**Tracked classroom robot with a gripping arm and camera**

**Who needs it**
- Distributors who equip schools, colleges and robotics clubs. Their customers want one robot that drives, sees and picks things up, controlled from a phone over WiFi.
- Classes already own Uno-format controller boards (68.6 x 53.3 mm). The robot must take one.

**Driving**
- 0.25 m/s on the flat, and turning on the spot.
- Climbs a carpeted 20° ramp and clears 15 mm door strips.

**Handling and seeing**
- Holds 100 g at full stretch.
- Picks objects off the floor up to 200 mm ahead of its tracks.
- Takes objects up to 45 mm wide without squeezing them out.
- Live video of 640 x 480. The view turns through 150°, and the user can see the jaws at work on the floor.
- Inputs for two extra sensors on three-pin 2.54 mm plugs.

**Size and mass**
- Parked: 450 long, 260 wide, 400 mm high at most, for classroom shelves.
- 3 kg at most.

**Power**
- 30 minutes of mixed use per charge.
- Recharges inside the robot within 4 hours, from the 9 to 15 V adapters that schools have (5.5 x 2.1 mm plug, centre positive).

**Use and care**
- Indoors, dry, handled by teenagers: no edge that cuts.
- One switch cuts all motion.
- Worn tracks and failed drives are replaced with hand tools.

**Volume and cost**
- 2,000 a year.
- Factory cost of EUR 170 at most, with tooling paid back in two years.

**Making it**
- We assemble and test. Our suppliers cover castings, machining, printed parts, presswork, sheet metal, rubber and plastics moulding, extrusions, wire forming, coatings and circuit boards.

# The design

**What the brief loads**

Three cases set the sizes: a 2.5 kg robot on a 20° ramp, a track that jams at full motor torque, and 100 g held at full stretch. The ramp asks 2.5 × 9.81 × sin 20° = 8.4 N, plus track drag. The mass is an estimate.

The arm case matters most, because every gram out there also loads the joints behind it.

**Aiming the arm with the tracks**

A turntable under the arm would aim it without moving the robot, but it costs another servo and bearing. The tracks can already do the job. They touch the floor over 176 mm and run 189 mm apart. With friction of 0.6, a turn on the spot takes 0.6 × 24.5 × 0.176 / 4 = 0.65 N m, or 3.4 N per track. I leave the turntable out. Fine aiming then depends on the driver and the picture, since the track motors have no encoders.

The arm stands 33 mm right of centre on a 45° nose. The camera stands 37 mm left of centre on the front deck, so it looks past the arm. The boards stack on the top deck.

**A hull of flat plates**

A moulded tub would need one large tool for 2,000 hulls a year. Press tools for seven plates have the same problem. Laser cutting and a press brake need no dedicated dies, so the cost aim settles it. The plates are stainless 304, 1.5 mm thick, which needs no coating. Five cross members join two side plates. The front deck, floor, nose and tail have bent end tabs with M3 screws and nuts, and the top deck screws to flanges.

The nose is 2 mm thick because it carries the arm. I estimate 110 MPa round the arm's screws when the shoulder stalls, still to be tested. At 1.5 mm that becomes 110 × (2/1.5)² = 196 MPa, close to the yield of 304.

**Tracks that can be shortened**

A one-piece rubber track is quick to fit, but a tear scraps the whole loop. I choose 71 pinned links a side. At 284,000 links a year, a mould is easy to justify. Links and wheels are acetal, which runs dry on steel pins. Each pin grips its link only by a 2.5 mm knurled band, so it can be pushed out with a punch.

The top roller moves in an upright slot. Its travel takes up more than one 9.26 mm pitch, so a worn track can lose a link.

Each sprocket is two laser-cut discs with 17 teeth, held 18 mm apart by brass standoffs. One turn moves the track 17 × 9.26 = 157 mm. At 125 rpm that gives 0.33 m/s. The gear motor's rated 0.3 N m at a 25.2 mm pitch radius gives 11.9 N per track, 23.8 N in all.

A jammed track draws 0.73 / 0.0252 = 29 N. This acts 23.5 mm beyond the motor's boss and bends the 4 mm shaft to about 29 × 23.5 / 6.28 = 108 MPa, before any slack-side tension. The controller therefore stops a track that draws over 2.5 A for a second.

Ten 40 mm wheels run on 626 bearings and M6 bolts. Nylon spacers set them off from the hull. The axles of the front idler and the top roller sit in slots, which leave their spacers less to bear on, so those seats are to be tested with a jammed track.

**The shoulder decides the arm**

The upper arm is 101 mm long. The jaws lie 153 mm beyond the elbow and 29 mm to one side, so full reach is 101 + √(153² + 29²) = 257 mm.

With estimated masses for gripper, forearm and upper arm, the shoulder carries (0.100 × 0.257 + 0.140 × 0.20 + 0.155 × 0.125 + 0.110 × 0.035) × 9.81 = 0.75 N m. I rate a servo at half its stall torque:

- A common metal-geared servo (1.1 N m stalled) gives 0.55 N m and fails.
- A stronger one in the same case (1.66 N m stalled) gives 0.83 N m and would hold if those masses are right, with little to spare.

The elbow needs about 0.33 N m, so the common servo does there, and also at wrist and gripper.

Brackets and holders are 2 mm aluminium 5052, laser cut, bent and anodised. Steel of the same thickness would weigh almost three times as much and use up the shoulder's margin. Shoulder and elbow each hang between the servo's horn on one side and a small flanged bearing on the other, which shares the side load. The gripper hangs on the wrist servo's own bearing.

The shoulder's holder carries the rest of the arm on a neck about 15 mm wide. Nominal bending there is about 58 MPa. I estimate 130 MPa at the R2 slot end beside it, still to be tested. A shoulder stalled against the floor raises that to at least 130 × 1.66 / 0.75 = 288 MPa, over the 193 MPa yield of 5052-H32, so the neck must be widened before release.

**Jaws that stay parallel**

Simple pivoting jaws would swing about 17° each to take a 45 mm object. Aluminium with friction of 0.2 holds only up to 11°, so the object would slide out. I use a parallelogram instead: a geared crank and two guide links per finger, all 31 mm between pivots. From -1° to 52° each finger moves 25 mm.

At the servo's rated torque each jaw presses with 0.55 / (2 × 0.031) = 8.9 N. Two faces then hold 2 × 0.2 × 8.9 = 3.6 N, against a 1 N payload. Links turn on steel bushes that the pivot screws clamp, so tightening a screw does not lock the joint.

**Camera head**

Two micro servos pan the camera through 180° and tilt it from 10° down to 55° up. The bought lens sees 76° vertically, so the lower edge of the view reaches 48° below level. It meets the floor about 170 mm ahead of the lens, short of where the jaws work at long reach. Head and camera case are moulded ABS with tapping screws and cement.

**Power and leads**

A 7.4 V, 2.2 Ah pack lies on the floor plate and slides out to the rear. With all eight motors stalled it gives 6.8 + 0.1 + (5 × 1.9 + 6 × 10) / (7.4 × 0.9) = 17.3 A. At 6 V, where the converters stop, it is 5.4 + 0.1 + 69.5 / (6 × 0.9) = 18.4 A. That is close under its 20 A rating and the 20 A fuse, so I want it tried on a nearly empty pack. A toggle that breaks 20 A itself is too wide for the 12 mm left free at the driver board's left edge. A small one there turns off two 40 A transistors in series, so the power still goes off if one of them fails closed. The board above has two 6 V supplies, each for two arm servos.

The charge socket sits in the tail. It feeds a 1 A charger whose input diode blocks a reversed adapter.

The elbow, wrist and gripper leads are tied at the upper arm and again at the top deck. The free length between is at least 214 mm, and the ties come at most 202 mm apart.

**Build and service**

1. Bolt tail and nose between the side plates, then add the front deck with its finished camera head, the floor and the battery.
2. Fit motors, sprockets and wheels.
3. Pin each track flat, wrap it round, close it in the top run and tension it.
4. Add top deck and boards, then the arm, then the leads.
5. Test with the tracks lifted, and tighten the axle nuts again, because the nylon spacers settle.

**Check against the brief**

- Speed: met, 0.33 m/s against 0.25.
- Turn on the spot: met by calculation, 3.4 N of the 11.9 N per track.
- 20° ramp: thrust met, 23.8 N against 8.4 N plus drag. Grip of the hard acetal cleats on carpet is to be tested.
- 15 mm strips: met, 17 mm under the side plates.
- 100 g at full stretch: to be tested. The shoulder needs 0.75 of its 0.83 N m, a thin margin on estimated masses, and the stress in its holder is an estimate too, with the wider neck not yet in the model.
- Floor pick-up: met, about 240 mm ahead of the tracks against 200.
- 45 mm objects: met, 50 mm opening.
- Picture size and view: met, 640 x 480 and 180°.
- Phone over WiFi: not shown. The radio module is linked to camera and controller, but control and live picture have to be proved with a phone.
- Jaws in the picture: missed close in, for the view of the floor starts about 100 mm ahead of the tracks. The camera's stem must be redrawn before release to hold the case leaning farther down, by an angle to be worked out for the nearest pick-up; the upward view loses as much. The model still has the stem without this extra lean. Farther out, whether the gripper hides its own tips is to be tested.
- Uno board and two sensor inputs: met. The top deck has the Uno's hole pattern, and two of the servo header's eight three-pin ways are free.
- Parked size: met, about 391 x 229 x 332 mm within 450 x 260 x 400.
- Mass: 2.5 kg estimated, to be weighed.
- 30 minutes: to be tested. It allows an average of 4.4 A.
- Charging: met, under three hours at 1 A against four, if the adapter gives 1.5 A. The buyer has yet to say whether the schools' adapters do.
- One switch: met. Pushed down, the toggle cuts the supply of every motor and servo, through transistors rated at twice the fuse's 20 A. Its lever stands 17 mm out from the driver board's left edge and 172 mm above the floor, on the side away from the arm, so a hand can reach it while the robot moves. There is no separate emergency stop.
- Edges: side plates have theirs broken 0.3 mm. The other laser-cut parts are tumbled before bending, which breaks theirs. All edges are to be checked on first samples.
- Hand-tool repair: met, with screws and push-out pins. Spare track motors come with the lead soldered on and its plug fitted, for a bare one would need a soldering iron.
- Indoor, dry use: met. Motors and servos are unsealed, so it must stay indoors.
- Volume: the processes suit 2,000 a year.
- Cost and tooling payback: not costed. Parts, assembly and moulds must be priced against EUR 170 and the two years before release. Laser-cut plates, hobby servos, no encoders and no turntable serve them.

design.py (build123d, millimetres) builds the pieces and their assembly, and ends with product, the parts list, where each made piece names the folder of its shop programs. Its other words: bodies: what moves as one, the first standing still; joins: how the copies of a body hold; joints: a tree, each at 0 in the pose drawn; loops: pins that close a linkage; couples: gears, screws, belts and cables; rolls: how it runs on the floor; cables: drawn only; order: each copy with the way it comes from, and how far; show: about six seconds of the product at work; along: threaded on before the wire is fixed; yearly: how many are made in a year; spec: the ratings, loads, sizes and flows of such a product; drives: what moves each axis; tools: tool points with their payload. Part 1 of 4:

FILE: design.py
"""WiFi tank robot with a four-servo arm and a pan-tilt camera."""
from collections import defaultdict
from contextlib import contextmanager
from math import acos, asin, atan2, copysign, cos, degrees, dist, pi, radians, sin, tan

from build123d import *


# ---- Hull. x runs across, y to the rear; places on the side plate are (y, z).
SHEET = 1.5
EDGE_BREAK = 0.3  # brushed onto the side plates, which are too long for the tumbler
HULL_HALF = 70
INNER_HALF = HULL_HALF - SHEET
M3_CLEAR = 3.4
M3_SINK, SINK_HOLE = 6.3, 3.6  # for ISO 7046
CLINCH_HOLE = 4.22  # for an M3 clinch nut
SLOT_W = 3.4
TAB_SCREW, TAB_DEPTH = 7.5, 12  # below the face of a cross plate
IDLER = (-116, 60)
ROAD_WHEELS = [(-88, 25), (4, 25), (88, 25)]
SPROCKET = (121, 64.5)
ROLLER_Y, ROLLER_SLOT = 24, (75, 100)  # takes up more than one link, so that a worn track can be shortened
IDLER_SLOT = 2.5  # the idler's axle slides back so far under its nut, to close or ease a short track
AXLE_CLEAR = 6.4
LUG_R = 8
SPARE_HOLE = (26, 44.5)
DECK_EYE, DECK_EYE_R = (131, 113), 5
TOP_Z, TOP_BEND_R = 124, 3
FLANGE_Z = TOP_Z - SHEET
TOP_FRONT, TOP_REAR, TOP_HALF = -14, 132, 67.5
FLANGE_W, FLANGE_TAB_W, FLANGE_TAB_L = 9, 15, 20
TOP_SCREW_X, TOP_SCREW_Y = 60.5, (-5, 123)
TOP_SLOT_Y = -6  # of the slots along its front edge
CABLE_WINDOW_AT, CABLE_WINDOW = (5, 47), (34, 20, 3.5)  # length, width, and the chamfer of its corners
SIDE_WINDOW_AT, SIDE_WINDOW = (47, 31), (14, 36, 3.5)
FRONT_DECK_Z, FRONT_DECK_Y = 93.5, (-89, -30)
FRONT_DECK_SCREWS = (-67, -37)
FRONT_DECK_ROWS = (-74, -43)
FLOOR_Z, FLOOR_Y = 52, (-106, -43)
FLOOR_SCREWS = (-85, -65)
FLOOR_ROWS = (-94.5, -53.5)
NOSE_TOP, NOSE_SLOPE = (-90, FRONT_DECK_Z), 45  # places on the nose are measured down its slope
NOSE_SPAN, NOSE_SCREWS, NOSE_ROWS = (7, 36), (15, 27), (13.5, 20.5, 27.5)
NOSE_T = 2  # it carries the arm: 110 MPa round the screws when the shoulder stalls
NOSE_TAB_SCREW, NOSE_TAB_DEPTH = 9.8, 14.5  # two thicknesses clear of its wider bend
GRILLE_HALVES, GRILLE_STUB = (40, 43, 40), 3  # to the end centres of a grille's slots, and between those of the stub under the arm
TAIL_TOP, TAIL_SLOPE = (156.5, 84), 80
TAIL_LENGTH, TAIL_SCREWS, TAIL_ROWS = 30, (9, 21), (7.5, 15, 22.5)
TAIL_HOLE_X, TAIL_HOLE_D = 53.5, 8

# ---- Running gear
TRACK_X, TRACK_W = 94.5, 39
LINK_PITCH, LINKS = 9.26, 71  # from pin to pin in the taut track
KNUCKLE_R, CLEAT_H = 2, 3
PIN_D, PIN_HEAD_D, PIN_HEAD_H = 1.5, 2.6, 0.6
PIN_KNURL, PIN_KNURL_D = 2.5, 1.62  # only this band under the head grips the link
EYE_DS, EYE_LEAD_IN = (PIN_D + 0.05, PIN_D + 0.25), 0.2  # the eyes that carry a pin, and those that turn on it
EYE_PITCH = LINK_PITCH - (EYE_DS[1] - PIN_D) / 2  # as moulded: the pull draws each pin to the far side of its eye
TEETH, DISC_T, DISC_X = 17, 1.5, 9.75
PITCH_R = LINK_PITCH / (2 * sin(pi / TEETH))
TIP_R, TOOTH_FLANK, TOOTH_PLAY = 27.3, 25, 0.6  # the flank's pressure angle, and a knuckle's play each way
STANDOFF_R, STANDOFF_L = 13, 2 * DISC_X - DISC_T
WHEEL_R, WHEEL_W = 20, 12
WRAP_R = 22.55  # of the pins round a wheel on which the links lie flat
FIRST_PIN, LINK_SWING = -43.5, (-45, 40)  # where the first pin sits on the sprocket, and how far a link hinges out and in
TOP_LINK = 20  # in the top run
BEARING_BORE, BEARING_OD, BEARING_W = 6, 19, 6  # 626
BEARING_SUNK, BEARING_PRESS, BEARING_BEAD = 1, 0.2, 0.3  # it is pressed in behind a bead
BEARING_X = TRACK_X + WHEEL_W / 2 - BEARING_SUNK - BEARING_W
SPACER_D, SHORT_SPACER = 11, 7
LONG_SPACER = BEARING_X - HULL_HALF - SHORT_SPACER
MOTOR_D, MOTOR_SCREWS, MOTOR_BOSS_D = 25, 17, 7  # 25GA-370 gear motor
SHAFT_D, SHAFT_FLAT, SHAFT_L = 4, 3.5, 14.5
COUPLER_AF, COUPLER_START = 10, 73
COUPLER_L = TRACK_X + STANDOFF_L / 2 - COUPLER_START
COUPLER_BORE_L, COUPLER_SET, COUPLER_TAP_L = 11.8, 6, 9

# ---- Standard servo, MG996R: origin on its bottom under the shaft, the case runs toward +x
SERVO_L, SERVO_W, SERVO_H = 40.5, 20, 36.5
SERVO_MID = (SERVO_L - SERVO_W) / 2
EAR_Z, EAR_T, EAR_PITCH, EAR_ROW = 26.5, 2.5, 48.5, 10
BOSS_D, BOSS_Z, SPLINE_Z, SPLINE_D, SPLINE_TEETH = 13, 39, 43, 5.9, 25
GROMMET_L, GROMMET_Z, SERVO_PLUG_H = 3.5, 2.7, 14
HORN_Z, HORN_D, HORN_T, HORN_CIRCLE = 45, 20, 2.5, 14

# ---- Arm
BRACKET_T = 2
U_WIDTH, U_STRIP, U_AXIS, U_BORE, U_HOLE_PITCH = 56, 25, 53, 8, 18.5
HOLDER_FLOOR, HOLDER_WALL = -5, SERVO_W / 2 + 4.5  # outer faces, from the servo's bottom and middle
HOLDER_HALF, HOLDER_BASE_HALF, HOLDER_TAB = 28.5, 22, 7.8
HOLDER_RELIEF = 2  # width of the slot between ear tab and end flange, and radius of its end, beside which the whole arm hangs
WALL_PATTERN_Z, WALL_PATTERN = 9, 8.5
UPPER_ARM = 101
ARM_X, ARM_ON_NOSE = -33, NOSE_ROWS[2]
SERVO_MIDDLE = HORN_Z + BRACKET_T - U_WIDTH / 2  # height in the servo of the U bracket's middle
HOLDER_END = UPPER_ARM - U_AXIS - SERVO_MID
PIVOT_BORE, PIVOT_W, PIVOT_FLANGE_D, PIVOT_FLANGE_T = 3, 4, 9.5, 1  # flanged bearing F693
PIVOT_SEAT, PIVOT_LEAD_IN = U_BORE - 0.01, 0.3
PIVOT_STANDOFF_L = 3  # clinched in the holder's floor; the bearing's inner ring is screwed to its end
UPPER_ARM_LEAN, FOREARM_RISE, WRIST_ROLL = 19, 37, 4

# ---- Gripper: x along the fingers from the wrist horn, y across the jaws, z through the plates
PLATE_T, FINGER_T = 3, 4
BASE_Z, LINK_Z = 1, 8
FINGER_Z = BASE_Z + PLATE_T - 2 * FINGER_T
GEAR_X, GEAR_MODULE, GEAR_TEETH, GEAR_BACKLASH = 30, 1.5, 20, 0.25
GEAR_Y = GEAR_MODULE * GEAR_TEETH / 2
GUIDE_PIVOT = (50.5, 5.5)
CRANK, CRANK_SHUT, CRANK_OPEN = 31, -1, 52
CRANK_W, CRANK_BLEND, GUIDE_W, PIVOT_HOLE = 9.2, 8, 7.6, 3.2
FINGER_TIP = (107, 5)
WRIST_SCREW = (9.5, 5.5)
FLANGE_D, FLANGE_T = 24, 3.5
FIN_T, FIN_W, FIN_L = 3, 20, 14
WASHER_T = 0.5
PIVOT_EYE, BUSH_PLAY, PIVOT_PLAY = 4.5, 0.03, 0.1  # a link's reamed eye, and its play round a bush and to each side
BUSH_COLLAR_D, BUSH_BORE = 7, 3.1
BUSH_COLLAR = LINK_Z - BASE_Z - PLATE_T - PIVOT_PLAY
BUSH_L = BUSH_COLLAR + PLATE_T + 2 * PIVOT_PLAY
# The servo's boss stands 1 deep in a reamed seat of the base, which is made in one jig with the three pivot holes. The gears' centres
# then stray by 0.05 at the boss and 0.15 at the idler's screw, against the 0.34 that their backlash allows.
BOSS_SEAT, BOSS_LEAD_IN = BOSS_D + 0.1, 0.3
GRIP_SQUEEZE = 1.5  # degrees that the servo is driven past touching, which takes up the play
EAR_SPACER = BASE_Z - (LINK_Z - HORN_Z + EAR_Z + EAR_T)

# ---- Micro servo, SG90, placed like the standard one
MICRO_L, MICRO_W, MICRO_H = 22.5, 12, 22.5
MICRO_MID = (MICRO_L - MICRO_W) / 2
MICRO_EAR_Z, MICRO_EAR_T, MICRO_EAR_PITCH, MICRO_EAR_L = 16, 2.5, 28, 32
MICRO_BOSS_Z, MICRO_SPLINE_Z, MICRO_SPLINE_D, MICRO_TEETH = 26.5, 29.7, 4.8, 20
MICRO_HORN_Z, MICRO_ARM_T, MICRO_HUB_D = 31, 1.5, 7

# ---- Camera head: origin on the front deck, on the pan axis
PAN_AT = (37, sum(FRONT_DECK_ROWS) / 2, FRONT_DECK_Z)
FOOT_SIZE, FOOT_T, FOOT_FLOOR = (33, 37), 3, 4
FOOT_BOSS_D, FOOT_BOSS_H = 5.8, 9.5
FOOT_HOLES = (27, FRONT_DECK_ROWS[1] - FRONT_DECK_ROWS[0])
PAN_SERVO_Z = FOOT_FLOOR + MICRO_HORN_Z
TRAY_Y, TRAY_Z, TRAY_HALF, TRAY_WALL = (-14.5, 25), (14.5, 24), 11.5, 1.8
YOKE_SCREWS, YOKE_HALF, CHEEK_T = [(-10, 21.4), (20.5, 21.4)], 18.7, 3.2
TILT_AT = (23, 45)
TILT_HORN_SCREW, TILT_HORN_DIP, TILT_PIN_D = 13, 25, 3.5
TILT_HORN_X = 17.5
TILT_SERVO_X = TILT_HORN_X - MICRO_HORN_Z
CRADLE_Z, CRADLE_T = MICRO_W / 2 + 0.2, 2  # cradle and clip are measured from the tilt axis
CRADLE_TOP, CRADLE_Y = CRADLE_Z + CRADLE_T, (-26.5, 11.4)
CLIP_W, CLIP_Y, CLIP_Z, CLIP_WALL = 42, (-30, 11), (6.5, 22.5), 2
CLIP_LIP, CLIP_DOME, CLIP_DOME_R = 9.5, (18, 26), 2.8
CLIP_PAD, CLIP_PAD_R = (22, 10), 2.5
CLIP_SCREWS = [(-9, -23), (9, -23)]
CLIP_EYE_AT, CLIP_EYE_D, CLIP_EYE_X, CLIP_DIMPLE = (5.5, 12.5), 9, 21.5, (5, 0.6)
STEM_Y, STEM_D, STEM_COLLAR = -10.5, 7.5, (10, 7.5, 1.8)
STEM_FLATS, STEM_SEAT, STEM_FLOOR = 5.4, 1.8, 1.5  # two flats key its foot in the clip
CAMERA_Z = 57.5
CAMERA_L, CAMERA_H, CAMERA_D, CAMERA_WALL, CAP_L = 63, 33, 24, 1.6, 7
SHELL_HALF = CAMERA_L / 2 - CAP_L
CAP_FLOOR, CAP_RECESS = CAP_L - 2.2, 0.5
CAP_FLOOR_R = 1  # inside
CAP_HOLE, CAP_MOUTH_R = 3.6, 0.9  # for the cable
CAMERA_SCREW_X, CAMERA_BOARD_T, CAMERA_SOCKET_X = 17, 1.2, 25
NECK_D, NECK_Z, COLLAR_Z = 15, -19.5, -15.5
LENS_D, LENS_Y = 12, -16.5
PILOT_D, TAPPING_CLEAR = 1.7, 2.4  # for tapping screws of 2.2
DRAFT, SHUT_OFF = 1, 3.5  # of a moulded wall, and of a face on which the mould's halves shut
GATE_ROOM = 0.6  # for a gate's vestige, which stands 0.5 proud at most

# ---- Electrics. The boards' x runs to the rear and their y to the robot's right.
UNO_SIZE, BOARD_T, BOARD_R = (68.6, 53.3), 1.6, 1.5
UNO_HOLES = [(13.97, 2.54), (15.24, 50.8), (66.04, 7.62), (66.04, 35.56)]  # Arduino Uno R3
UNO_HEADERS = [(27.94, 2.54, 8), (50.8, 2.54, 6), (18.8, 50.8, 10), (45.72, 50.8, 8)]  # first pin and number of pins
PIN_PITCH, SOCKET_H, HEADER_H = 2.54, 8.5, 2.5
UNO_AT, PILLAR_H = (35.5, 22), 25
DRIVER_GAP, SERVO_GAP = 13.5, SOCKET_H + HEADER_H
SERVO_BOARD_X = 20
RISERS = [(23, 15.2), (66, 15.2)]  # first pins of the two risers between driver and servo board
RISER_WAYS, RISER_KEY = 10, 1  # that way has no pin and its socket is plugged, so the board fits one way round only
SERVO_HEADER, OUTLET_HEADER = (34, 46, 8, 3), (26, 2.5, 12, 2)  # first pin, columns, rows
SENSOR_HEADER = (30 - PIN_PITCH, 6.5, 7)  # test pins of the driver board's rails and sensors, probed before the servo board goes on; no other header has seven
CONNECTORS = {  # pins, pitch, hole and body of JST VH, AMASS XT30 and JST XH, and of the main switch
    "Motor": (2, 3.96, 1.7, (7.9, 8.5, 9.4)), "Battery": (2, 5, 1.8, (10.2, 5.2, 10.7)), "Radio": (4, 2.5, 0.95, (12.4, 5.75, 7)),
    "Charge": (2, 2.5, 1, (7.4, 5.75, 7)), "Switch": (3, 2.54, 1.3, (6.9, 9.5, 12.7))}
SOCKETS = [("Motor", (14.5, 17)), ("Motor", (14.5, 30)), ("Battery", (15.5, 40)), ("Radio", (15, 3.5))]  # first pins
SOCKET_WALL, SOCKET_FLOOR, PLUG_GRIP = 0.7, 2, 4
CHARGE_INLET, INLET_REACH = (59.4, 43.15), 2.2  # first pin of the socket that lies at the rear edge, and from its pins to its body
SWITCH_AT, SWITCH_REACH, SWITCH_TERMINALS = (8, 11.5), 1.5, 4.7  # first pin of the main switch, from there to its body, and between its terminals; the camera, tilted back, passes in front
RADIO_SIZE, RADIO_AT = (54, 38, 22), (14, 115)
RADIO_SCREWS = [(-4, 125), (32, 125)]
ANTENNAS, ANTENNA_Z, ANTENNA_L = [(26, 4), (3.5, -14)], 110, 158  # x and lean of each
BATTERY_SIZE, BATTERY_X = (68, 37, 19), 32
BATTERY_TAPE = (50, 20, 2)
JACK_D, JACK_L, JACK_LUG_L, JACK_LUGS = 11, 10, 3.5, 5  # for the charging adapter, DC 5.5 x 2.1
JACK_THREAD, JACK_THREAD_L, JACK_NUT = 7.94, 5.5, (10, 2)  # 5/16-32
CHARGER_SIZE, CHARGER_AT, CHARGER_TAPE_T = (25, 17, 1), (80, 90), 1  # on the inside of the right side plate
CHARGER_PADS, CHARGER_PAD_H = (21, 6), 0.8  # from the input's pads to the output's, and from plus to minus


# ---------------------------------------------------------------- sketches and features that many pieces use
UP = (Align.CENTER, Align.CENTER, Align.MIN)
DOWN = (Align.CENTER, Align.CENTER, Align.MAX)


def polar(r, angle, about=(0, 0)):
    return about[0] + r * cos(radians(angle)), about[1] + r * sin(radians(angle))


def outline(*corners):
    """A face through corners (x, y) or (x, y, radius)."""
    points = [c[:2] for c in corners]
    if sum(a[0] * b[1] - a[1] * b[0] for a, b in zip(points, points[1:] + points[:1])) < 0:
        points.reverse()
    with BuildSketch(mode=Mode.PRIVATE) as face:
        Polygon(*points, align=None)
        for x, y, radius in (c for c in corners if len(c) == 3):
            fillet(face.vertices().sort_by_distance((x, y, 0))[0], radius)
    return face.sketch


def window(length, width, corner, grow=0):
    """A rectangle with chamfered corners, grown all round."""
    x, y, c = length / 2 + grow, width / 2 + grow, corner + grow * (1 - tan(radians(22.5)))
    quarter = [(x, y - c), (x - c, y)]
    half = quarter + [(-a, b) for a, b in quarter[::-1]]
    return outline(*[(s * a, s * b, 2 + grow) for s in (1, -1) for a, b in half])


def slots(ends, width=SLOT_W):
    """Slots between pairs of end centres."""
    with BuildSketch(mode=Mode.PRIVATE) as face:
        for a, b in ends:
            with Locations(((a[0] + b[0]) / 2, (a[1] + b[1]) / 2)):
                SlotCenterToCenter(dist(a, b), width, rotation=degrees(atan2(b[1] - a[1], b[0] - a[0])))
    return face.sketch


def circles(places, d):
    with BuildSketch(mode=Mode.PRIVATE) as face:
        with Locations(*places):
            Circle(d / 2)
    return face.sketch


def cross(d, about=(0, 0)):
    """The four places of a servo horn's bolt circle."""
    return [polar(d / 2, angle, about) for angle in (0, 90, 180, 270)]


def spline_section(d, teeth):
    return outline(*[polar(d / 2 - 0.25 * (k % 2), 180 * k / teeth) for k in range(2 * teeth)])


def bend(start, along, out, length, t, r):
    """A right-angle bend. It leaves the outer face of the sheet at start, heading out, and turns toward out x along."""
    plane = Plane(start, x_dir=out, z_dir=along)
    with BuildPart(mode=Mode.PRIVATE) as part:
        with BuildSketch(plane):
            with Locations((0, -r - t)):
                Circle(r + t)
                Circle(r, mode=Mode.SUBTRACT)
                Rectangle(r + t, r + t, align=Align.MIN, mode=Mode.INTERSECT)
        extrude(amount=length)
    return part.part


def turned(*profile):
    """A solid of revolution about z through (radius, z)."""
    with BuildPart(mode=Mode.PRIVATE) as part:
        with BuildSketch(Plane.XZ):
            add(outline(*profile))
        revolve(axis=Axis.Z)
    return part.part


def block(x, y, z):
    return Solid.make_box(x[1] - x[0], y[1] - y[0], z[1] - z[0], Plane((x[0], y[0], z[0])))


def rod(start, way, d, length, draft=0):
    """A round boss or hole that narrows by draft as it goes."""
    plane = Plane(start, z_dir=way)
    return Solid.make_cone(d / 2, d / 2 - length * tan(radians(draft)), length, plane) if draft else Solid.make_cylinder(d / 2, length, plane)


def sloped(top, slope, down, below=0):
    """(y, z) on a cross plate: so far down its slope, and so far under its face. A slope over 90 falls to the front."""
    way = -1 if slope > 90 else 1
    return polar(below, -slope - 90 * way, polar(down, -slope, top))


# ---------------------------------------------------------------- hull
NOSE_FALL = 180 - NOSE_SLOPE
FLOOR_BOLTS = [(y, FLOOR_Z - TAB_SCREW) for y in FLOOR_SCREWS]
TAIL_BOLTS = [sloped(TAIL_TOP, TAIL_SLOPE, s, TAB_SCREW) for s in TAIL_SCREWS]
NOSE_BOLTS = [sloped(NOSE_TOP, NOSE_FALL, s, NOSE_TAB_SCREW) for s in NOSE_SCREWS[::-1]]
FRONT_DECK_BOLTS = [(y, FRONT_DECK_Z - TAB_SCREW) for y in FRONT_DECK_SCREWS]
HULL_SCREWS = FLOOR_BOLTS + TAIL_BOLTS + NOSE_BOLTS + FRONT_DECK_BOLTS
PILLARS = [(UNO_AT[0] - y, UNO_AT[1] + x) for x, y in UNO_HOLES]
TOP_SCREWS = [(side * TOP_SCREW_X, y) for side in (1, -1) for y in TOP_SCREW_Y]


def make_left_side_plate(brushed=True):
    """Its outer face lies at x = 0."""
    reach = TOP_BEND_R + SHEET
    top = FLANGE_Z - reach
    front, middle, rear = (y for y, _ in ROAD_WHEELS)
    with BuildPart() as plate:
        with BuildSketch(Plane.YZ):
            add(outline(
                sloped(NOSE_TOP, NOSE_FALL, 37), (*NOSE_TOP, 1), (-33, FRONT_DECK_Z, 2), (-4, 112, 3), (TOP_FRONT, top - 1), (TOP_FRONT, top),
                (TOP_REAR, top), (TOP_REAR, 108), (109, 108.5, 4), (100, 102, 2.5), (*sloped(TAIL_TOP, TAIL_SLOPE, -3), 4), (*sloped(TAIL_TOP, TAIL_SLOPE, 33), 4),
                polar(LUG_R, -64, ROAD_WHEELS[2]), (rear - 7, 22), (53, 30.5, 10), (29, 30.5, 10), (middle + 7, 23.5), (middle - 7, 23.5), (-25, 30.5, 10), (-59, 30.5, 10),
                (front + 7, 23), polar(LUG_R, 219, ROAD_WHEELS[0]), polar(LUG_R, 219, IDLER)))
            add(circles([IDLER, *ROAD_WHEELS], 2 * LUG_R))
            add(circles([DECK_EYE], 2 * DECK_EYE_R))
            add(outline((-50, 73, 4), (-45, 56.5, 4), (17, 56.5, 4), (11.5, 73, 4)), mode=Mode.SUBTRACT)
            add(outline((29, 73, 4), (34, 56.5, 4), (79, 56.5, 4), (73.5, 73, 4)), mode=Mode.SUBTRACT)
            add(outline((-16, 97, 1.5), (10, 98, 2), (34, 112, 1.5), (4, 112, 2)), mode=Mode.SUBTRACT)
            add(slots([[(ROLLER_Y, z) for z in ROLLER_SLOT], (IDLER, polar(IDLER_SLOT, 0, IDLER))], AXLE_CLEAR), mode=Mode.SUBTRACT)
            add(circles(ROAD_WHEELS, AXLE_CLEAR), mode=Mode.SUBTRACT)
            add(circles([SPROCKET], MOTOR_BOSS_D + 0.4), mode=Mode.SUBTRACT)
            add(circles([*HULL_SCREWS, *cross(MOTOR_SCREWS, SPROCKET), SPARE_HOLE, DECK_EYE], M3_CLEAR), mode=Mode.SUBTRACT)
        extrude(amount=-SHEET)
        add(bend((0, TOP_FRONT, top), (0, 1, 0), (0, 0, 1), TOP_REAR - TOP_FRONT, SHEET, TOP_BEND_R))
        with BuildSketch(Plane.XY.offset(FLANGE_Z)):
            add(outline(
                (-reach, TOP_FRONT), (-FLANGE_TAB_W, TOP_FRONT, 1.5), (-FLANGE_TAB_W, TOP_FRONT + FLANGE_TAB_L, 1.5), (-FLANGE_W, TOP_FRONT + FLANGE_TAB_L + 2, 1.5),
                (-FLANGE_W, TOP_REAR - FLANGE_TAB_L - 2, 1.5), (-FLANGE_TAB_W, TOP_REAR - FLANGE_TAB_L, 1.5), (-FLANGE_TAB_W, TOP_REAR, 1.5), (-reach, TOP_REAR)))
            add(circles([(TOP_SCREW_X - HULL_HALF, y) for y in TOP_SCREW_Y], CLINCH_HOLE), mode=Mode.SUBTRACT)
        extrude(amount=-SHEET)
        if brushed:  # the outline and the three windows, on both sides of web, bend and flange
            rims = [wire for face in plate.faces().sort_by(SortBy.AREA)[-6:] for wire in face.wires() if wire.length > 80]
            chamfer([edge for wire in rims for edge in wire.edges() if edge.length < TOP_REAR - TOP_FRONT - 1], EDGE_BREAK)
    return plate.part


def make_right_side_plate(brushed=True):
    with BuildPart() as plate:
        add(mirror(make_left_side_plate(brushed), Plane.YZ, mode=Mode.PRIVATE))
    return plate.part


def make_top_deck():
    """Its top face lies at z = 0."""
    lengthwise = [(-34, 69, 98), (-20, 69, 81), (-14, 69, 81), (9, 72, 92), (14.5, 73, 86), (29, 68, 80), (35, 68, 80), (55, 68, 80),
                  (-34.5, 4, 51), (-48.5, 19, 37), (1, 21, 29), (8, 6, 22), (13.5, 16, 29)]
    lengthwise += [(side * TOP_SCREW_X, *span) for side in (1, -1) for span in ((10, 51), (62, 108))]
    across = [(108.5, -44, 44), (62.5, -44, 44), (16.5, -26, -9), (TOP_SLOT_Y, -47, -6), (TOP_SLOT_Y, 6, 47)]
    with BuildPart() as deck:
        with BuildSketch():
            add(outline(*[(x, y, 2) for x, y in ((-TOP_HALF, TOP_FRONT), (TOP_HALF, TOP_FRONT), (TOP_HALF, TOP_REAR), (-TOP_HALF, TOP_REAR))]))
            add(slots([((x, a), (x, b)) for x, a, b in lengthwise] + [((a, y), (b, y)) for y, a, b in across]), mode=Mode.SUBTRACT)
            for place, size in ((CABLE_WINDOW_AT, CABLE_WINDOW), (SIDE_WINDOW_AT, SIDE_WINDOW)):
                add(Pos(place) * window(*size), mode=Mode.SUBTRACT)
            add(circles([*PILLARS, *RADIO_SCREWS], M3_CLEAR), mode=Mode.SUBTRACT)
        extrude(amount=-SHEET)
        with Locations(*TOP_SCREWS):
            CounterSinkHole(SINK_HOLE / 2, M3_SINK / 2, counter_sink_angle=90)
    return deck.part


CROSS_HALF = INNER_HALF - 2 * SHEET  # where the bends of a cross plate begin


def cross_plate(face, span, screws, t=SHEET, screw_depth=TAB_SCREW, depth=TAB_DEPTH):
    """A plate between the side plates: its face at z = 0, and a tab bent down at each end."""
    with BuildPart(mode=Mode.PRIVATE) as plate:
        extrude(face, -t)
        with BuildPart(mode=Mode.PRIVATE) as tab:
            add(bend((INNER_HALF - 2 * t, span[1], 0), (0, -1, 0), (1, 0, 0), span[1] - span[0], t, t))
            with BuildSketch(Plane.YZ.offset(INNER_HALF)):
                add(outline((span[0], -2 * t), (span[0], -depth, 2), (span[1], -depth, 2), (span[1], -2 * t)))
                add(circles([(y, -screw_depth) for y in screws], M3_CLEAR), mode=Mode.SUBTRACT)
            extrude(amount=-t)
        add(tab.part)
        add(mirror(tab.part, Plane.YZ, mode=Mode.PRIVATE))
    return plate.part


def slot_pairs(rows, inner, outer):
    return slots([((side * inner, y), (side * outer, y)) for side in (1, -1) for y in rows])


def make_front_deck():
    front, rear = FRONT_DECK_Y
    start = front + 7  # the tabs stop short of the nose plate
    with BuildSketch() as face:
        add(outline((-CROSS_HALF, rear), (-CROSS_HALF, start - 2), (-62, front - 1.5, 1), (62, front - 1.5, 1), (CROSS_HALF, start - 2), (CROSS_HALF, rear)))
        add(slot_pairs(FRONT_DECK_ROWS, 9, 54), mode=Mode.SUBTRACT)
        add(slot_pairs([front + 3], 27, 58), mode=Mode.SUBTRACT)
        add(slots([((-18, front + 3), (18, front + 3))]), mode=Mode.SUBTRACT)
    return cross_plate(face.sketch, (start, rear), FRONT_DECK_SCREWS)


def make_floor_plate():
    front, rear = FLOOR_Y
    with BuildSketch() as face:
        add(outline((-CROSS_HALF, front), (CROSS_HALF, front), (CROSS_HALF, rear), (-CROSS_HALF, rear)))
        add(slot_pairs(FLOOR_ROWS, 7, 54), mode=Mode.SUBTRACT)
        add(circles([(side * 50, sum(FLOOR_ROWS) / 2) for side in (1, -1)], 19), mode=Mode.SUBTRACT)
    return cross_plate(face.sketch, (front + 5, rear), FLOOR_SCREWS)


def grille(rows, ends=GRILLE_HALVES):
    return slots([((-half, y), (end, y)) for y, half, end in zip(rows, GRILLE_HALVES, ends)])


def make_nose_plate():
    """y runs down the slope."""
    (top, bottom), half = NOSE_SPAN, INNER_HALF - 2 * NOSE_T
    arm, covered = (-ARM_X, ARM_ON_NOSE), -ARM_X - U_WIDTH / 2 + BEND_REACH
    with BuildSketch() as face:
        add(outline((-half, top), (-43, top, 2), (-39, 3, 2), (39, 3, 2), (43, top, 2), (half, top), (half, bottom), (46, bottom, 10), (0, 43, 10), (-46, bottom, 10), (-half, bottom)))
        add(grille(NOSE_ROWS, (GRILLE_HALVES[0], covered, covered)), mode=Mode.SUBTRACT)  # the two lower slots end under the arm's bracket
        add(slots([[polar(GRILLE_STUB / 2, angle, arm) for angle in (180, 0)]]), mode=Mode.SUBTRACT)
        add(circles(cross(HORN_CIRCLE, arm)[::2], PIVOT_HOLE), mode=Mode.SUBTRACT)  # they locate the bracket
        add(circles([(side * 53.5, NOSE_ROWS[1]) for side in (1, -1)], 9), mode=Mode.SUBTRACT)
    return cross_plate(face.sketch, (top + 3, bottom - 4), NOSE_SCREWS, NOSE_T, NOSE_TAB_SCREW, NOSE_TAB_DEPTH)


def make_tail_plate():
    """y runs down the slope."""
    with BuildSketch() as face:
        with Locations((0, TAIL_LENGTH / 2)):
            Rectangle(2 * CROSS_HALF, TAIL_LENGTH)
        add(grille(TAIL_ROWS), mode=Mode.SUBTRACT)
        add(circles([(side * TAIL_HOLE_X, TAIL_ROWS[1]) for side in (1, -1)], TAIL_HOLE_D), mode=Mode.SUBTRACT)
    return cross_plate(face.sketch, (0, TAIL_LENGTH), TAIL_SCREWS)


# ---------------------------------------------------------------- running gear
STANDOFFS = [polar(STANDOFF_R, 120 * k) for k in range(3)]


def sprocket_disc(centre):
    """A tooth stands on +x, beside the hole that lines the two discs up. The face under the screw heads is at z = 0."""
    step, seat = 360 / TEETH, KNUCKLE_R + 0.1
    driving = step / 2 - degrees(TOOTH_PLAY / PITCH_R)  # where a knuckle bears on the tooth
    root, blend, foot = (polar(seat, angle, polar(PITCH_R, driving)) for angle in (180 + driving, 220, 270 - TOOTH_FLANK))
    tip = TIP_R, foot[1] - (TIP_R - foot[0]) * tan(radians(TOOTH_FLANK))
    with BuildPart(mode=Mode.PRIVATE) as disc:
        with BuildSketch():
            with BuildLine():
                for k in range(TEETH):
                    on = lambda point, side, tooth=k: Vector(point[0], side * point[1]).rotate(Axis.Z, tooth * step)
                    Polyline(on(foot, -1), on(tip, -1), on(tip, 1), on(foot, 1))
                    for side in (1, -1):
                        ThreePointArc(on(foot, side), on(blend, side), on(root, side))
                    Line(on(root, 1), on(root, -1, k + 1))
            make_face()
            with BuildSketch(mode=Mode.PRIVATE) as opening:
                Circle(19.5)
                with Locations((-9.5, 0)):
                    Rectangle(20, 40, align=(Align.MAX, Align.CENTER), mode=Mode.INTERSECT)
                fillet(opening.vertices(), 2)
            with PolarLocations(0, 3):
                add(opening.sketch, mode=Mode.SUBTRACT)
            add(circles([(19.5, 0)], 2), mode=Mode.SUBTRACT)
            add(circles(STANDOFFS, M3_CLEAR), mode=Mode.SUBTRACT)
            add(centre, mode=Mode.SUBTRACT)
        extrude(amount=-DISC_T)
    return disc.part


def hexagon(af, turn=30):
    with BuildSketch(mode=Mode.PRIVATE) as face:
        RegularPolygon(af / 2, 6, major_radius=False, rotation=turn)
    return face.sketch


def make_outer_sprocket_disc():
    return sprocket_disc(circles([(0, 0)], 4.3))


def make_inner_sprocket_disc():
    return sprocket_disc(hexagon(COUPLER_AF + 0.2))  # the coupler's hexagon drives it


def make_coupler():
    with BuildPart() as coupler:
        extrude(hexagon(COUPLER_AF, 0), COUPLER_L)
        add(rod((0, 0, 0), (0, 0, 1), 3.3, COUPLER_L), mode=Mode.SUBTRACT)
        add(turned((0, 0), (SHAFT_D / 2 + 0.3, 0), (SHAFT_D / 2, 0.3), (SHAFT_D / 2, COUPLER_BORE_L), (1.95, COUPLER_BORE_L), (1.95, COUPLER_BORE_L + 0.6), (0, COUPLER_BORE_L + 1.8)), mode=Mode.SUBTRACT)
        add(rod((0, 0, COUPLER_L), (0, 0, -1), 4, COUPLER_TAP_L), mode=Mode.SUBTRACT)  # tapped M4
        add(rod((0, 0, COUPLER_L), (0, 0, -1), 4.6, 0.3, 45), mode=Mode.SUBTRACT)
        add(rod((0, 0, COUPLER_SET), (0, 1, 0), 3, COUPLER_AF), mode=Mode.SUBTRACT)  # tapped M3
    return coupler.part


def make_wheel():
    """Its outer face lies at z = 0; it is cored out from behind."""
    wall, hub, lean = 2.2, BEARING_OD / 2 + 2.2, (WHEEL_W - 2) * tan(radians(DRAFT))
    seat, bead, floor = (BEARING_OD - BEARING_PRESS) / 2, BEARING_OD / 2 - BEARING_BEAD, -BEARING_SUNK - BEARING_W
    with BuildPart() as wheel:
        add(turned(
            (BEARING_OD / 2 + 0.2, 0), (WHEEL_R - 0.15, 0, 0.5), (WHEEL_R, -WHEEL_W), (WHEEL_R - wall + lean, -WHEEL_W), (WHEEL_R - wall, -wall, 0.8),
            (hub, -wall, 0.8), (hub - lean, floor - 2), (8.1, floor - 2), (8, floor), (seat, floor), (seat, -BEARING_SUNK - 0.1), (bead, 0.1 - BEARING_SUNK), (bead, 0.3 - BEARING_SUNK)))
        with BuildSketch(Plane.XY.offset(-wall + 0.1)):
            with PolarLocations((hub + WHEEL_R - wall) / 2, 6):
                Rectangle(WHEEL_R - wall - hub + 1.6, 1.4)
        extrude(amount=-BEARING_W + 1, taper=DRAFT)
    return wheel.part


def spacer(length):
    lean = length * tan(radians(0.5))
    return turned((3.1 + lean, 0), (SPACER_D / 2, 0), (SPACER_D / 2 - lean, length), (3.1, length))


def make_long_spacer():
    return spacer(LONG_SPACER)


def make_short_spacer():
    return spacer(SHORT_SPACER)


EDGE = TRACK_W / 2
FAST_EYES = [(-EDGE, -16.5), (-12.7, -2.3), (2.3, 12.7), (16.5, EDGE)]
FREE_EYES = [(-16.2, -13), (-2, 2), (13, 16.2)]
WINDOW_W = 3.2


def eye_mouth(side):
    return rod((side * EDGE, 0, 0), (-side, 0, 0), EYE_DS[0] + 2 * EYE_LEAD_IN, EYE_LEAD_IN, 45)


def make_track_link():
    """The pin that it grips lies on x, the next one at y = LINK_PITCH; +z faces the wheels."""
    near, far = KNUCKLE_R + 0.5, LINK_PITCH - KNUCKLE_R - 0.5
    gap = (DISC_X - WINDOW_W / 2, DISC_X + WINDOW_W / 2)
    with BuildPart() as link:
        for a, b in ((-EDGE, -gap[1]), (-gap[0], gap[0]), (gap[1], EDGE)):
            add(block((a, b), (near, far), (0, KNUCKLE_R)))
        for a, b in FAST_EYES:
            add(rod((a, 0, 0), (1, 0, 0), 2 * KNUCKLE_R, b - a))
            add(block((a, b), (0, near), (0, KNUCKLE_R)))
        for a, b in FREE_EYES:
            add(rod((a, LINK_PITCH, 0), (1, 0, 0), 2 * KNUCKLE_R, b - a))
            add(block((a, b), (far, LINK_PITCH), (0, KNUCKLE_R)))
        for side in (1, -1):
            add(block(sorted(side * x for x in gap), (0, near), (0, KNUCKLE_R)), mode=Mode.SUBTRACT)
            add(rod((side * gap[0], 0, 0), (side, 0, 0), 2 * KNUCKLE_R, WINDOW_W))
        with BuildSketch(Plane.YZ):  # cleat
            add(outline((-1.3, -1.2), (-0.7, -CLEAT_H), (0.7, -CLEAT_H), (1.3, -1.2)))
        cleat = extrude(amount=EDGE, both=True, mode=Mode.PRIVATE)
        for a, b in FAST_EYES:
            add(cleat & block((a, b), (-2, 2), (-CLEAT_H, 0)))
        with BuildSketch(Plane.XY):  # tread pads
            for x, root, tip in ((0, 2.2, 3.6), (4.9, 4, 2.6), (-4.9, 4, 2.6), (14.3, 4, 2.6), (-14.3, 4, 2.6)):
                add(outline((x - root / 2, near + 0.2), (x + root / 2, near + 0.2), (x + tip / 2, far - 0.2), (x - tip / 2, far - 0.2)))
        extrude(amount=-1.4, taper=5)
        with BuildSketch(Plane.XY.offset(KNUCKLE_R)):  # guide horns
            with Locations(*[(side * (WHEEL_W / 2 + 1.25), LINK_PITCH / 2) for side in (1, -1)]):
                Rectangle(1.7, far - near)
        extrude(amount=5.5, taper=2)
        fillet(link.edges().group_by(Axis.Z)[-1].filter_by(Axis.X), 1.7)
        for y, d in zip((0, EYE_PITCH), EYE_DS):
            add(rod((-EDGE, y, 0), (1, 0, 0), d, TRACK_W), mode=Mode.SUBTRACT)
        for side in (1, -1):
            add(eye_mouth(side), mode=Mode.SUBTRACT)
    return link.part


PIN_PROFILE = [(0, PIN_HEAD_H), (PIN_HEAD_D / 2 - 0.25, PIN_HEAD_H), (PIN_HEAD_D / 2, PIN_HEAD_H - 0.25), (PIN_HEAD_D / 2, 0), (PIN_KNURL_D / 2, 0), (PIN_KNURL_D / 2, -PIN_KNURL),
               (PIN_D / 2, -PIN_KNURL - 0.2), (PIN_D / 2, 0.8 - TRACK_W), (PIN_D / 2 - 0.2, 0.4 - TRACK_W), (0, 0.4 - TRACK_W)]


def make_track_pin():
    """The head bears at z = 0."""
    return turned(*PIN_PROFILE)


def lay_track(roller_z, wrap_r, turn, ground=0):
    """Pin centres (y, z) round the wheels, with the sprocket so far turned; and the length left over. None lies below ground."""
    stations = [(SPROCKET, PITCH_R), *[(centre, wrap_r) for centre in ((ROLLER_Y, roller_z), IDLER, ROAD_WHEELS[0], ROAD_WHEELS[2])]]
    pieces, angle = [], FIRST_PIN - 360 / TEETH
    for (a, r), (b, next_r) in zip(stations, stations[1:] + stations[:1]):
        heading = degrees(atan2(b[1] - a[1], b[0] - a[0]) + asin((r - next_r) / dist(a, b)))
        arc = (heading - 90 - angle) % 360
        pieces.append((a, r, angle, radians(arc) * r, dist(polar(r, heading - 90, a), polar(next_r, heading - 90, b))))
        angle += arc
    pieces.append((SPROCKET, PITCH_R, angle, 2 * pi * PITCH_R, 0))

    def point(run):
        for centre, r, start, arc, straight in pieces:
            if run <= arc + straight:
                angle = start + degrees(min(run, arc) / r)
                y, z = polar(max(run - arc, 0), angle + 90, polar(r, angle, centre))
                return y, max(z, ground)
            run -= arc + straight

    run = radians(turn + 360 / TEETH) * PITCH_R
    pins = [point(run)]
    for _ in range(LINKS):
        for _ in range(8):
            run += LINK_PITCH - dist(point(run), pins[-1])
        pins.append(point(run))
    end = pins.pop()
    return pins, dist(end, pins[-1]) - dist(pins[0], pins[-1])


def closed(spare, low, high):
    """The value between low and high at which no length is left over."""
    for _ in range(30):
        middle = (low + high) / 2
        low, high = (middle, high) if spare(middle) > 0 else (low, middle)
    return middle


def running_track(turn):
    return lay_track(ROLLER_Z, closed(lambda r: lay_track(ROLLER_Z, r, turn)[1], WRAP_R - 0.3, WRAP_R + 0.3), turn)[0]


def headings(pins):
    return [degrees(atan2(b[1] - a[1], b[0] - a[0])) for a, b in zip(pins, pins[1:] + pins[:1])]


def bends(pins):
    """The angle at each pin, inward."""
    ways = headings(pins)
    return [(way - ways[k - 1] + 180) % 360 - 180 for k, way in enumerate(ways)]


# The track is closed with idler and top roller slid back. The idler is then drawn forward, and the roller raised until the loop is taut.
# So the loop may be 4.4 mm short (0.67 % more shrinkage than the mould allows for) or 9.6 mm long (less shrinkage, bedding in and wear).
GROUND_PINS = ROAD_WHEELS[0][1] - WHEEL_R - KNUCKLE_R
ROLLER_Z = closed(lambda z: lay_track(z, WRAP_R, 0, GROUND_PINS)[1], *ROLLER_SLOT)
TRACK_PINS = lay_track(ROLLER_Z, WRAP_R, 0, GROUND_PINS)[0]
SPROCKET_ANGLE = FIRST_PIN + 180 / TEETH + 2 * 360 / TEETH


# ---------------------------------------------------------------- arm
BEND_REACH = 2 * BRACKET_T  # inside radius and thickness
WALL_NUT, WALL_SCREW, *WALL_SPARES = [(x * WALL_PATTERN / 2, WALL_PATTERN_Z + z * WALL_PATTERN / 2) for x, z in ((1, -1), (-1, 1), (1, 1), (-1, -1))]


def make_u_bracket():
    """The web's outer face lies at z = 0, and the joint's axis runs along x."""
    half, flat = U_STRIP / 2, U_WIDTH / 2 - BEND_REACH
    with BuildPart() as bracket:
        with BuildSketch():
            Rectangle(2 * flat, U_STRIP)
            add(circles([(0, 0)], U_BORE), mode=Mode.SUBTRACT)
            add(circles(cross(HORN_CIRCLE), PIVOT_HOLE), mode=Mode.SUBTRACT)
        extrude(amount=BRACKET_T)
        with BuildPart(mode=Mode.PRIVATE) as leg:
            add(bend((flat, -half, 0), (0, 1, 0), (1, 0, 0), U_STRIP, BRACKET_T, BRACKET_T))
            with BuildSketch(Plane.YZ.offset(U_WIDTH / 2)):
                add(outline((-half, BEND_REACH), (half, BEND_REACH), (half, U_AXIS), (-half, U_AXIS)))
                add(circles([(0, U_AXIS)], U_STRIP))
                add(circles([(0, U_AXIS)], PIVOT_SEAT), mode=Mode.SUBTRACT)  # reamed for the pivot bearing
                add(circles(cross(HORN_CIRCLE, (0, U_AXIS)), PIVOT_HOLE), mode=Mode.SUBTRACT)
                add(circles([(0, U_AXIS - k * U_HOLE_PITCH) for k in (1, 2)], 2.5), mode=Mode.SUBTRACT)
            extrude(amount=-BRACKET_T)
            add(rod((U_WIDTH / 2, 0, U_AXIS), (-1, 0, 0), PIVOT_SEAT + 2 * PIVOT_LEAD_IN, PIVOT_LEAD_IN, 45), mode=Mode.SUBTRACT)
        add(leg.part)
        add(mirror(leg.part, Plane.YZ, mode=Mode.PRIVATE))
    return bracket.part


def holder(end_flange):
    """Round a standard servo: the origin is the middle of its bottom, and the wall stands on -y."""
    y_flat, low, high = BEND_REACH - HOLDER_WALL, HOLDER_FLOOR + BEND_REACH, EAR_Z - BEND_REACH
    tab, base, end = HOLDER_HALF - HOLDER_TAB, HOLDER_BASE_HALF, HOLDER_END - BEND_REACH
    flange = (SERVO_MIDDLE - U_STRIP / 2, SERVO_MIDDLE + U_STRIP / 2)
    side = lambda s: [(s * base, low), (s * base, low + 2), (s * HOLDER_HALF, low + 4, 2), (s * HOLDER_HALF, high), (s * tab, high), (s * tab, high - 2)]
    far, relief = side(1), (HOLDER_HALF + HOLDER_RELIEF, high)
    if end_flange:
        far = [(base, low), (base, low + 2), (end - 2, flange[0]), (end, flange[0]), (end, flange[1]), (relief[0], flange[1], 1), relief, *far[4:]]
    with BuildPart(mode=Mode.PRIVATE) as part:
        with BuildSketch(Plane.XZ.offset(HOLDER_WALL)):
            add(outline(*far, *side(-1)[::-1]))
            if end_flange:
                add(circles([relief], 2 * HOLDER_RELIEF), mode=Mode.SUBTRACT)
            add(circles([WALL_SCREW, *WALL_SPARES], PIVOT_HOLE), mode=Mode.SUBTRACT)
            add(circles([WALL_NUT], CLINCH_HOLE), mode=Mode.SUBTRACT)
        extrude(amount=-BRACKET_T)
        add(bend((base, -HOLDER_WALL, low), (-1, 0, 0), (0, 0, -1), 2 * base, BRACKET_T, BRACKET_T))
        with BuildSketch(Plane.XY.offset(HOLDER_FLOOR)):
            add(outline((-base, y_flat), (base, y_flat), (base, 11, 3), (-base, 11, 3)))
            add(circles([(s * SERVO_MID, 0) for s in (1, -1)], CLINCH_HOLE), mode=Mode.SUBTRACT)
            add(circles([polar(HORN_CIRCLE / 2, 45 + 90 * k, (s * SERVO_MID, 0)) for s in (1, -1) for k in range(4)], PIVOT_HOLE), mode=Mode.SUBTRACT)
        extrude(amount=BRACKET_T)
        for a, b in ((tab, HOLDER_HALF), (-HOLDER_HALF, -tab)):
            add(bend((a, -HOLDER_WALL, high), (1, 0, 0), (0, 0, 1), HOLDER_TAB, BRACKET_T, BRACKET_T))
            with BuildSketch(Plane.XY.offset(EAR_Z)):
                add(outline((a, y_flat), (b, y_flat), (b, SERVO_W / 2, 2), (a, SERVO_W / 2, 2)))
                add(circles([(copysign(EAR_PITCH / 2, a), s * EAR_ROW / 2) for s in (1, -1)], PIVOT_HOLE), mode=Mode.SUBTRACT)
            extrude(amount=-BRACKET_T)
        if end_flange:
            add(bend((end, -HOLDER_WALL, flange[1]), (0, 0, -1), (1, 0, 0), U_STRIP, BRACKET_T, BRACKET_T))
            with BuildSketch(Plane.YZ.offset(HOLDER_END)):
                add(outline((y_flat, flange[0]), (11, flange[0], 3), (11, flange[1], 3), (y_flat, flange[1])))
                add(circles([polar(HORN_CIRCLE / 2, angle, (0, SERVO_MIDDLE)) for angle in (-90, 0, 90)], PIVOT_HOLE), mode=Mode.SUBTRACT)
            extrude(amount=-BRACKET_T)
    return part.part


def make_shoulder_holder():
    return holder(True)


def make_servo_holder():
    return holder(False)


# ---------------------------------------------------------------- gripper
CRANK_PIN = polar(CRANK, CRANK_SHUT, (GEAR_X, GEAR_Y))
GUIDE_PIN = polar(CRANK, CRANK_SHUT, GUIDE_PIVOT)
GRIP_EARS = [(GEAR_X + x * EAR_ROW / 2, -GEAR_Y - SERVO_MID + y * EAR_PITCH / 2) for x in (1, -1) for y in (1, -1)]
WRIST_SCREWS = [(WRIST_SCREW[0], s * WRIST_SCREW[1]) for s in (1, -1)]
BASE_PIVOTS = [(GEAR_X, GEAR_Y), *[(GUIDE_PIVOT[0], s * GUIDE_PIVOT[1]) for s in (1, -1)]]


def make_wrist_flange(drilled=True):
    """It lies on the horn at z = 0; the gripper's base is screwed to the fin's +y face."""
    with BuildPart() as flange:
        add(rod((0, 0, 0), (0, 0, 1), FLANGE_D, FLANGE_T, DRAFT))
        with BuildSketch(Plane.XY.offset(FLANGE_T)):
            with Locations((0, BASE_Z - FIN_T / 2)):
                RectangleRounded(FIN_W, FIN_T, 0.5)
        extrude(amount=FIN_L - FLANGE_T, taper=0.5)
        add(rod((0, 0, 0), (0, 0, 1), 6.2, 2.6), mode=Mode.SUBTRACT)  # room for the horn's centre screw
        for s in (1, -1):
            add(rod((0, s * HORN_CIRCLE / 2, 0), (0, 0, 1), PIVOT_HOLE, FLANGE_T), mode=Mode.SUBTRACT)
        for z, x in WRIST_SCREWS * drilled:
            add(rod((x, BASE_Z, z), (0, -1, 0), PIVOT_HOLE, FIN_T), mode=Mode.SUBTRACT)
    return flange.part

def make_gripper_base():
    root, end, bridge = FLANGE_T + 0.5, GRIP_EARS[1][1] - 4.5, -GEAR_Y - BOSS_SEAT / 2 - PLATE_T
    with BuildPart() as base:
        with BuildSketch():
            add(outline((root, -10, 1.5), (14, -10, 4), (20, -20, 6), (20.5, end, 3), (39.5, end, 3), (40, -13, 4), (55, -9.5, 4), (55, 9.5, 4), (42, 12, 5), (37, 22, 6), (23, 22, 6), (14, 10, 4), (root, 10, 1.5)))
            add(circles([(GEAR_X, -GEAR_Y)], BOSS_SEAT), mode=Mode.SUBTRACT)
            add(outline(*[(GEAR_X + x, y, 1.5) for x, y in ((-4.5, bridge), (4.5, bridge), (4.5, end + 9), (-4.5, end + 9))]), mode=Mode.SUBTRACT)
            add(circles([*GRIP_EARS, *WRIST_SCREWS], PIVOT_HOLE), mode=Mode.SUBTRACT)
            add(circles(BASE_PIVOTS, BUSH_BORE), mode=Mode.SUBTRACT)
        extrude(amount=PLATE_T)
        add(rod((GEAR_X, -GEAR_Y, 0), (0, 0, 1), BOSS_SEAT + 2 * BOSS_LEAD_IN, BOSS_LEAD_IN, 45), mode=Mode.SUBTRACT)
    return base.part


def crank(first_tooth, bore, hole_d):
    """A crank along +x with seven involute teeth, 20 degrees, on its -y side."""
    step, root, tip, base = 360 / GEAR_TEETH, GEAR_Y - 1.25 * GEAR_MODULE, GEAR_Y + GEAR_MODULE, GEAR_Y * cos(radians(20))
    involute = lambda r: tan(acos(base / r)) - acos(base / r)
    half = lambda r: step / 4 + degrees(involute(GEAR_Y) - involute(r) - GEAR_BACKLASH / 4 / GEAR_Y)
    with BuildPart(mode=Mode.PRIVATE) as part:
        with BuildSketch(mode=Mode.PRIVATE) as tooth:
            with BuildLine():
                Polyline(polar(base, -half(base)), polar(root - 1, -half(base)), polar(root - 1, half(base)), polar(base, half(base)))
                for s in (1, -1):
                    ThreePointArc(*[polar(r, s * half(r)) for r in (base, GEAR_Y + 0.2, tip)])
                Line(polar(tip, half(tip)), polar(tip, -half(tip)))
            make_face()
        with BuildSketch() as plan:
            Circle(root)
            add(slots([((0, 0), (CRANK, 0))], CRANK_W))
            fillet(plan.vertices().sort_by_distance((root, CRANK_W / 2, 0))[0], CRANK_BLEND)
            with PolarLocations(0, 7, first_tooth, 7 * step):
                add(tooth.sketch)
            add(circles([(0, 0)], bore), mode=Mode.SUBTRACT)
            add(circles([(CRANK, 0)], PIVOT_EYE), mode=Mode.SUBTRACT)
            add(circles(cross(HORN_CIRCLE)[::2], hole_d), mode=Mode.SUBTRACT)
        extrude(amount=PLATE_T)
    return part.part


def make_drive_crank():
    return crank(180, 6.4, PIVOT_HOLE)


def make_idler_crank():
    return crank(189, PIVOT_EYE, 2.5)


def make_guide_link():
    with BuildPart() as link:
        with BuildSketch():
            add(slots([((0, 0), (CRANK, 0))], GUIDE_W))
            add(circles([(0, 0), (CRANK, 0)], PIVOT_EYE), mode=Mode.SUBTRACT)
        extrude(amount=PLATE_T)
    return link.part


BUSH_D, BUSH_CHAMFER = PIVOT_EYE - BUSH_PLAY, 0.15


def make_pivot_bush():
    """Its screw clamps the collar, at z = 0, to base or finger; a link turns on the shank."""
    return turned(
        (BUSH_BORE / 2, 0), (BUSH_COLLAR_D / 2, 0), (BUSH_COLLAR_D / 2, BUSH_COLLAR), (BUSH_D / 2, BUSH_COLLAR),
        (BUSH_D / 2, BUSH_L - BUSH_CHAMFER), (BUSH_D / 2 - BUSH_CHAMFER, BUSH_L), (BUSH_BORE / 2, BUSH_L))


def make_finger():
    """As it lies in the shut gripper, on the +y side."""
    root_r, jaw, tip = 5.2, 0.1, FINGER_TIP[0] + 4.8
    with BuildPart() as finger:
        with BuildSketch():
            add(outline(polar(root_r, 66, CRANK_PIN), (83, 10.2, 8), (tip, 9.8, 4.5), (tip, jaw, 2), (102, jaw), (99, 2.2, 2), (88, 2.2, 2), (85, 0.8, 2), (79, 0.8, 4), polar(root_r, 246, CRANK_PIN)))
            add(circles([CRANK_PIN], 2 * root_r))
            add(circles([CRANK_PIN, GUIDE_PIN, FINGER_TIP], PIVOT_HOLE), mode=Mode.SUBTRACT)
        extrude(amount=FINGER_T)
    return finger.part


# ---------------------------------------------------------------- camera head
FOOT_SCREWS = [(x * FOOT_HOLES[0] / 2, y * FOOT_HOLES[1] / 2) for y in (1, -1) for x in (1, -1)]
CHEEK_IN = YOKE_HALF - CHEEK_T
HORN_TIP = polar(TILT_HORN_SCREW, 180 + TILT_HORN_DIP, TILT_AT)
TRAY_EDGE, FLARE_X = TRAY_Z[1] - 0.1, TRAY_HALF - 4.2  # the tray's top rises from its edge to the flare, for the mould shuts along it
FLARE = [(FLARE_X, TRAY_EDGE + FLARE_X * tan(radians(SHUT_OFF))), (CHEEK_IN, 30.4)]  # (x, z) of the inner face, from the tray up to the cheek
TILT_EARS = [-MICRO_MID + s * MICRO_EAR_PITCH / 2 for s in (1, -1)]
POST_X = TILT_SERVO_X + MICRO_EAR_Z


def cross_arms(play=0):
    return slots([((-7.5, 0), (7.5, 0)), ((0, -7.5), (0, 7.5))], 4 + 2 * play)


def make_pan_foot():
    ring, top, wall = 12.3, 10, 1.6
    with BuildPart() as foot:
        with BuildSketch():
            RectangleRounded(*FOOT_SIZE, 2)
        extrude(amount=FOOT_T, taper=DRAFT)
        add(turned((0, FOOT_T), (ring, FOOT_T), (ring - 0.15, top), (ring - wall + 0.1, top), (ring - wall, FOOT_FLOOR + MICRO_ARM_T), (0, FOOT_FLOOR + MICRO_ARM_T)))
        with BuildSketch(Plane.XY.offset(FOOT_FLOOR)):  # seat of the cross horn
            add(cross_arms(0.05))
            Circle(MICRO_HUB_D / 2 + 0.1)
        extrude(amount=MICRO_ARM_T, mode=Mode.SUBTRACT)
        add(rod((0, 0, 0), (0, 0, 1), 20, FOOT_FLOOR - 1.8, 3), mode=Mode.SUBTRACT)
        add(rod((0, 0, 0), (0, 0, 1), 2.2, FOOT_FLOOR), mode=Mode.SUBTRACT)
        extrude(circles(FOOT_SCREWS[:2], 2.8), FOOT_T, mode=Mode.SUBTRACT)
        for point in FOOT_SCREWS[2:]:  # screwed from under the deck
            add(rod((*point, FOOT_T), (0, 0, 1), FOOT_BOSS_D, FOOT_BOSS_H - FOOT_T, DRAFT))
            add(rod((*point, 0), (0, 0, 1), 2.4, FOOT_BOSS_H - 1, 0.6), mode=Mode.SUBTRACT)
    return foot.part


def tray_room():
    """The hollow of a yoke half, with the way for the pan servo's case."""
    with BuildPart(mode=Mode.PRIVATE) as room:
        with BuildSketch(Plane.YZ):
            add(outline(*[(y, z, 1) for y, z in ((TRAY_Y[0] + TRAY_WALL, TRAY_Z[0] + 1.9), (TRAY_Y[1] - TRAY_WALL, TRAY_Z[0] + 1.9), (TRAY_Y[1] - TRAY_WALL, TRAY_Z[1] - TRAY_WALL), (TRAY_Y[0] + TRAY_WALL, TRAY_Z[1] - TRAY_WALL))]))
        extrude(amount=TRAY_HALF - TRAY_WALL, taper=0.5)
        with BuildSketch(Plane.YZ):
            with Locations((MICRO_MID, sum(TRAY_Z) / 2)):
                Rectangle(MICRO_L + 0.25, TRAY_Z[1] - TRAY_Z[0] + 1)
        extrude(amount=MICRO_W / 2 + 0.05, taper=0.5)
    return room.part


def yoke_half(screw_hole, depth, draft=0):
    """On the +x side of the parting; the two screws' holes go so deep from it."""
    with BuildPart(mode=Mode.PRIVATE) as yoke:
        with BuildSketch(Plane.YZ):
            add(outline((TRAY_Y[0], TRAY_Z[0], 2), (TRAY_Y[1], TRAY_Z[0], 2), (TRAY_Y[1], TRAY_Z[1] + 1), (TRAY_Y[0], TRAY_Z[1] + 1)))
        extrude(amount=TRAY_HALF, taper=0.5)
        with BuildSketch(Plane.XZ):
            add(outline((0, TRAY_EDGE), FLARE[0], (TRAY_HALF, TRAY_Z[1]), (TRAY_HALF, TRAY_Z[1] + 2), (0, TRAY_Z[1] + 2)))
        extrude(amount=40, both=True, mode=Mode.SUBTRACT)
        with BuildPart(mode=Mode.PRIVATE) as cheek:
            with BuildSketch(Plane.YZ.offset(FLARE[0][0] - 1)):
                add(outline((-13.5, 20), (-13.5, 29, 3), (9, 45, 3), polar(5.8, 110, TILT_AT), TILT_AT, (21, 40), (21, 20)))
                add(circles([TILT_AT], 11.6))
            extrude(amount=YOKE_HALF - FLARE[0][0] + 2, taper=0.5)
            with BuildSketch(Plane.XZ):
                add(outline(FLARE[0], (FLARE[0][0], TRAY_Z[1] - 0.6), (TRAY_HALF, TRAY_Z[1] - 0.6), (TRAY_HALF, TRAY_Z[1] - 0.3), (YOKE_HALF, FLARE[1][1] - 1.5), (YOKE_HALF, 55), (CHEEK_IN, 55), FLARE[1]))
            extrude(amount=40, both=True, mode=Mode.INTERSECT)
            with BuildSketch(Plane.YZ.offset(CHEEK_IN)):
                add(outline((-4.5, 30.8, 0.8), (12, 30.8, 1.5), (12, 34.5, 1), (4.5, 36.5, 1.5)))
            extrude(amount=CHEEK_T, taper=-0.5, mode=Mode.SUBTRACT)
        add(cheek.part)
        add(tray_room(), mode=Mode.SUBTRACT)
        for point in YOKE_SCREWS:  # the bosses also hold the servo's ears down
            add(rod((TRAY_HALF - 1, *point), (-1, 0, 0), 4.9, TRAY_HALF - 1, 0.7))
            add(rod((0, *point), (1, 0, 0), screw_hole, depth, draft), mode=Mode.SUBTRACT)
    return yoke.part


def horn_arm(play=0):
    """The one-armed horn seen along its axis; the arm points to +x."""
    hub, tip = MICRO_HUB_D / 2 + play, 2.3 + play
    lean = degrees(acos((hub - tip) / TILT_HORN_SCREW))
    with BuildSketch(mode=Mode.PRIVATE) as face:
        add(outline(polar(hub, lean), polar(hub, -lean), polar(tip, -lean, (TILT_HORN_SCREW, 0)), polar(tip, lean, (TILT_HORN_SCREW, 0))))
        Circle(hub)
        add(circles([(TILT_HORN_SCREW, 0)], 2 * tip))
    return face.sketch
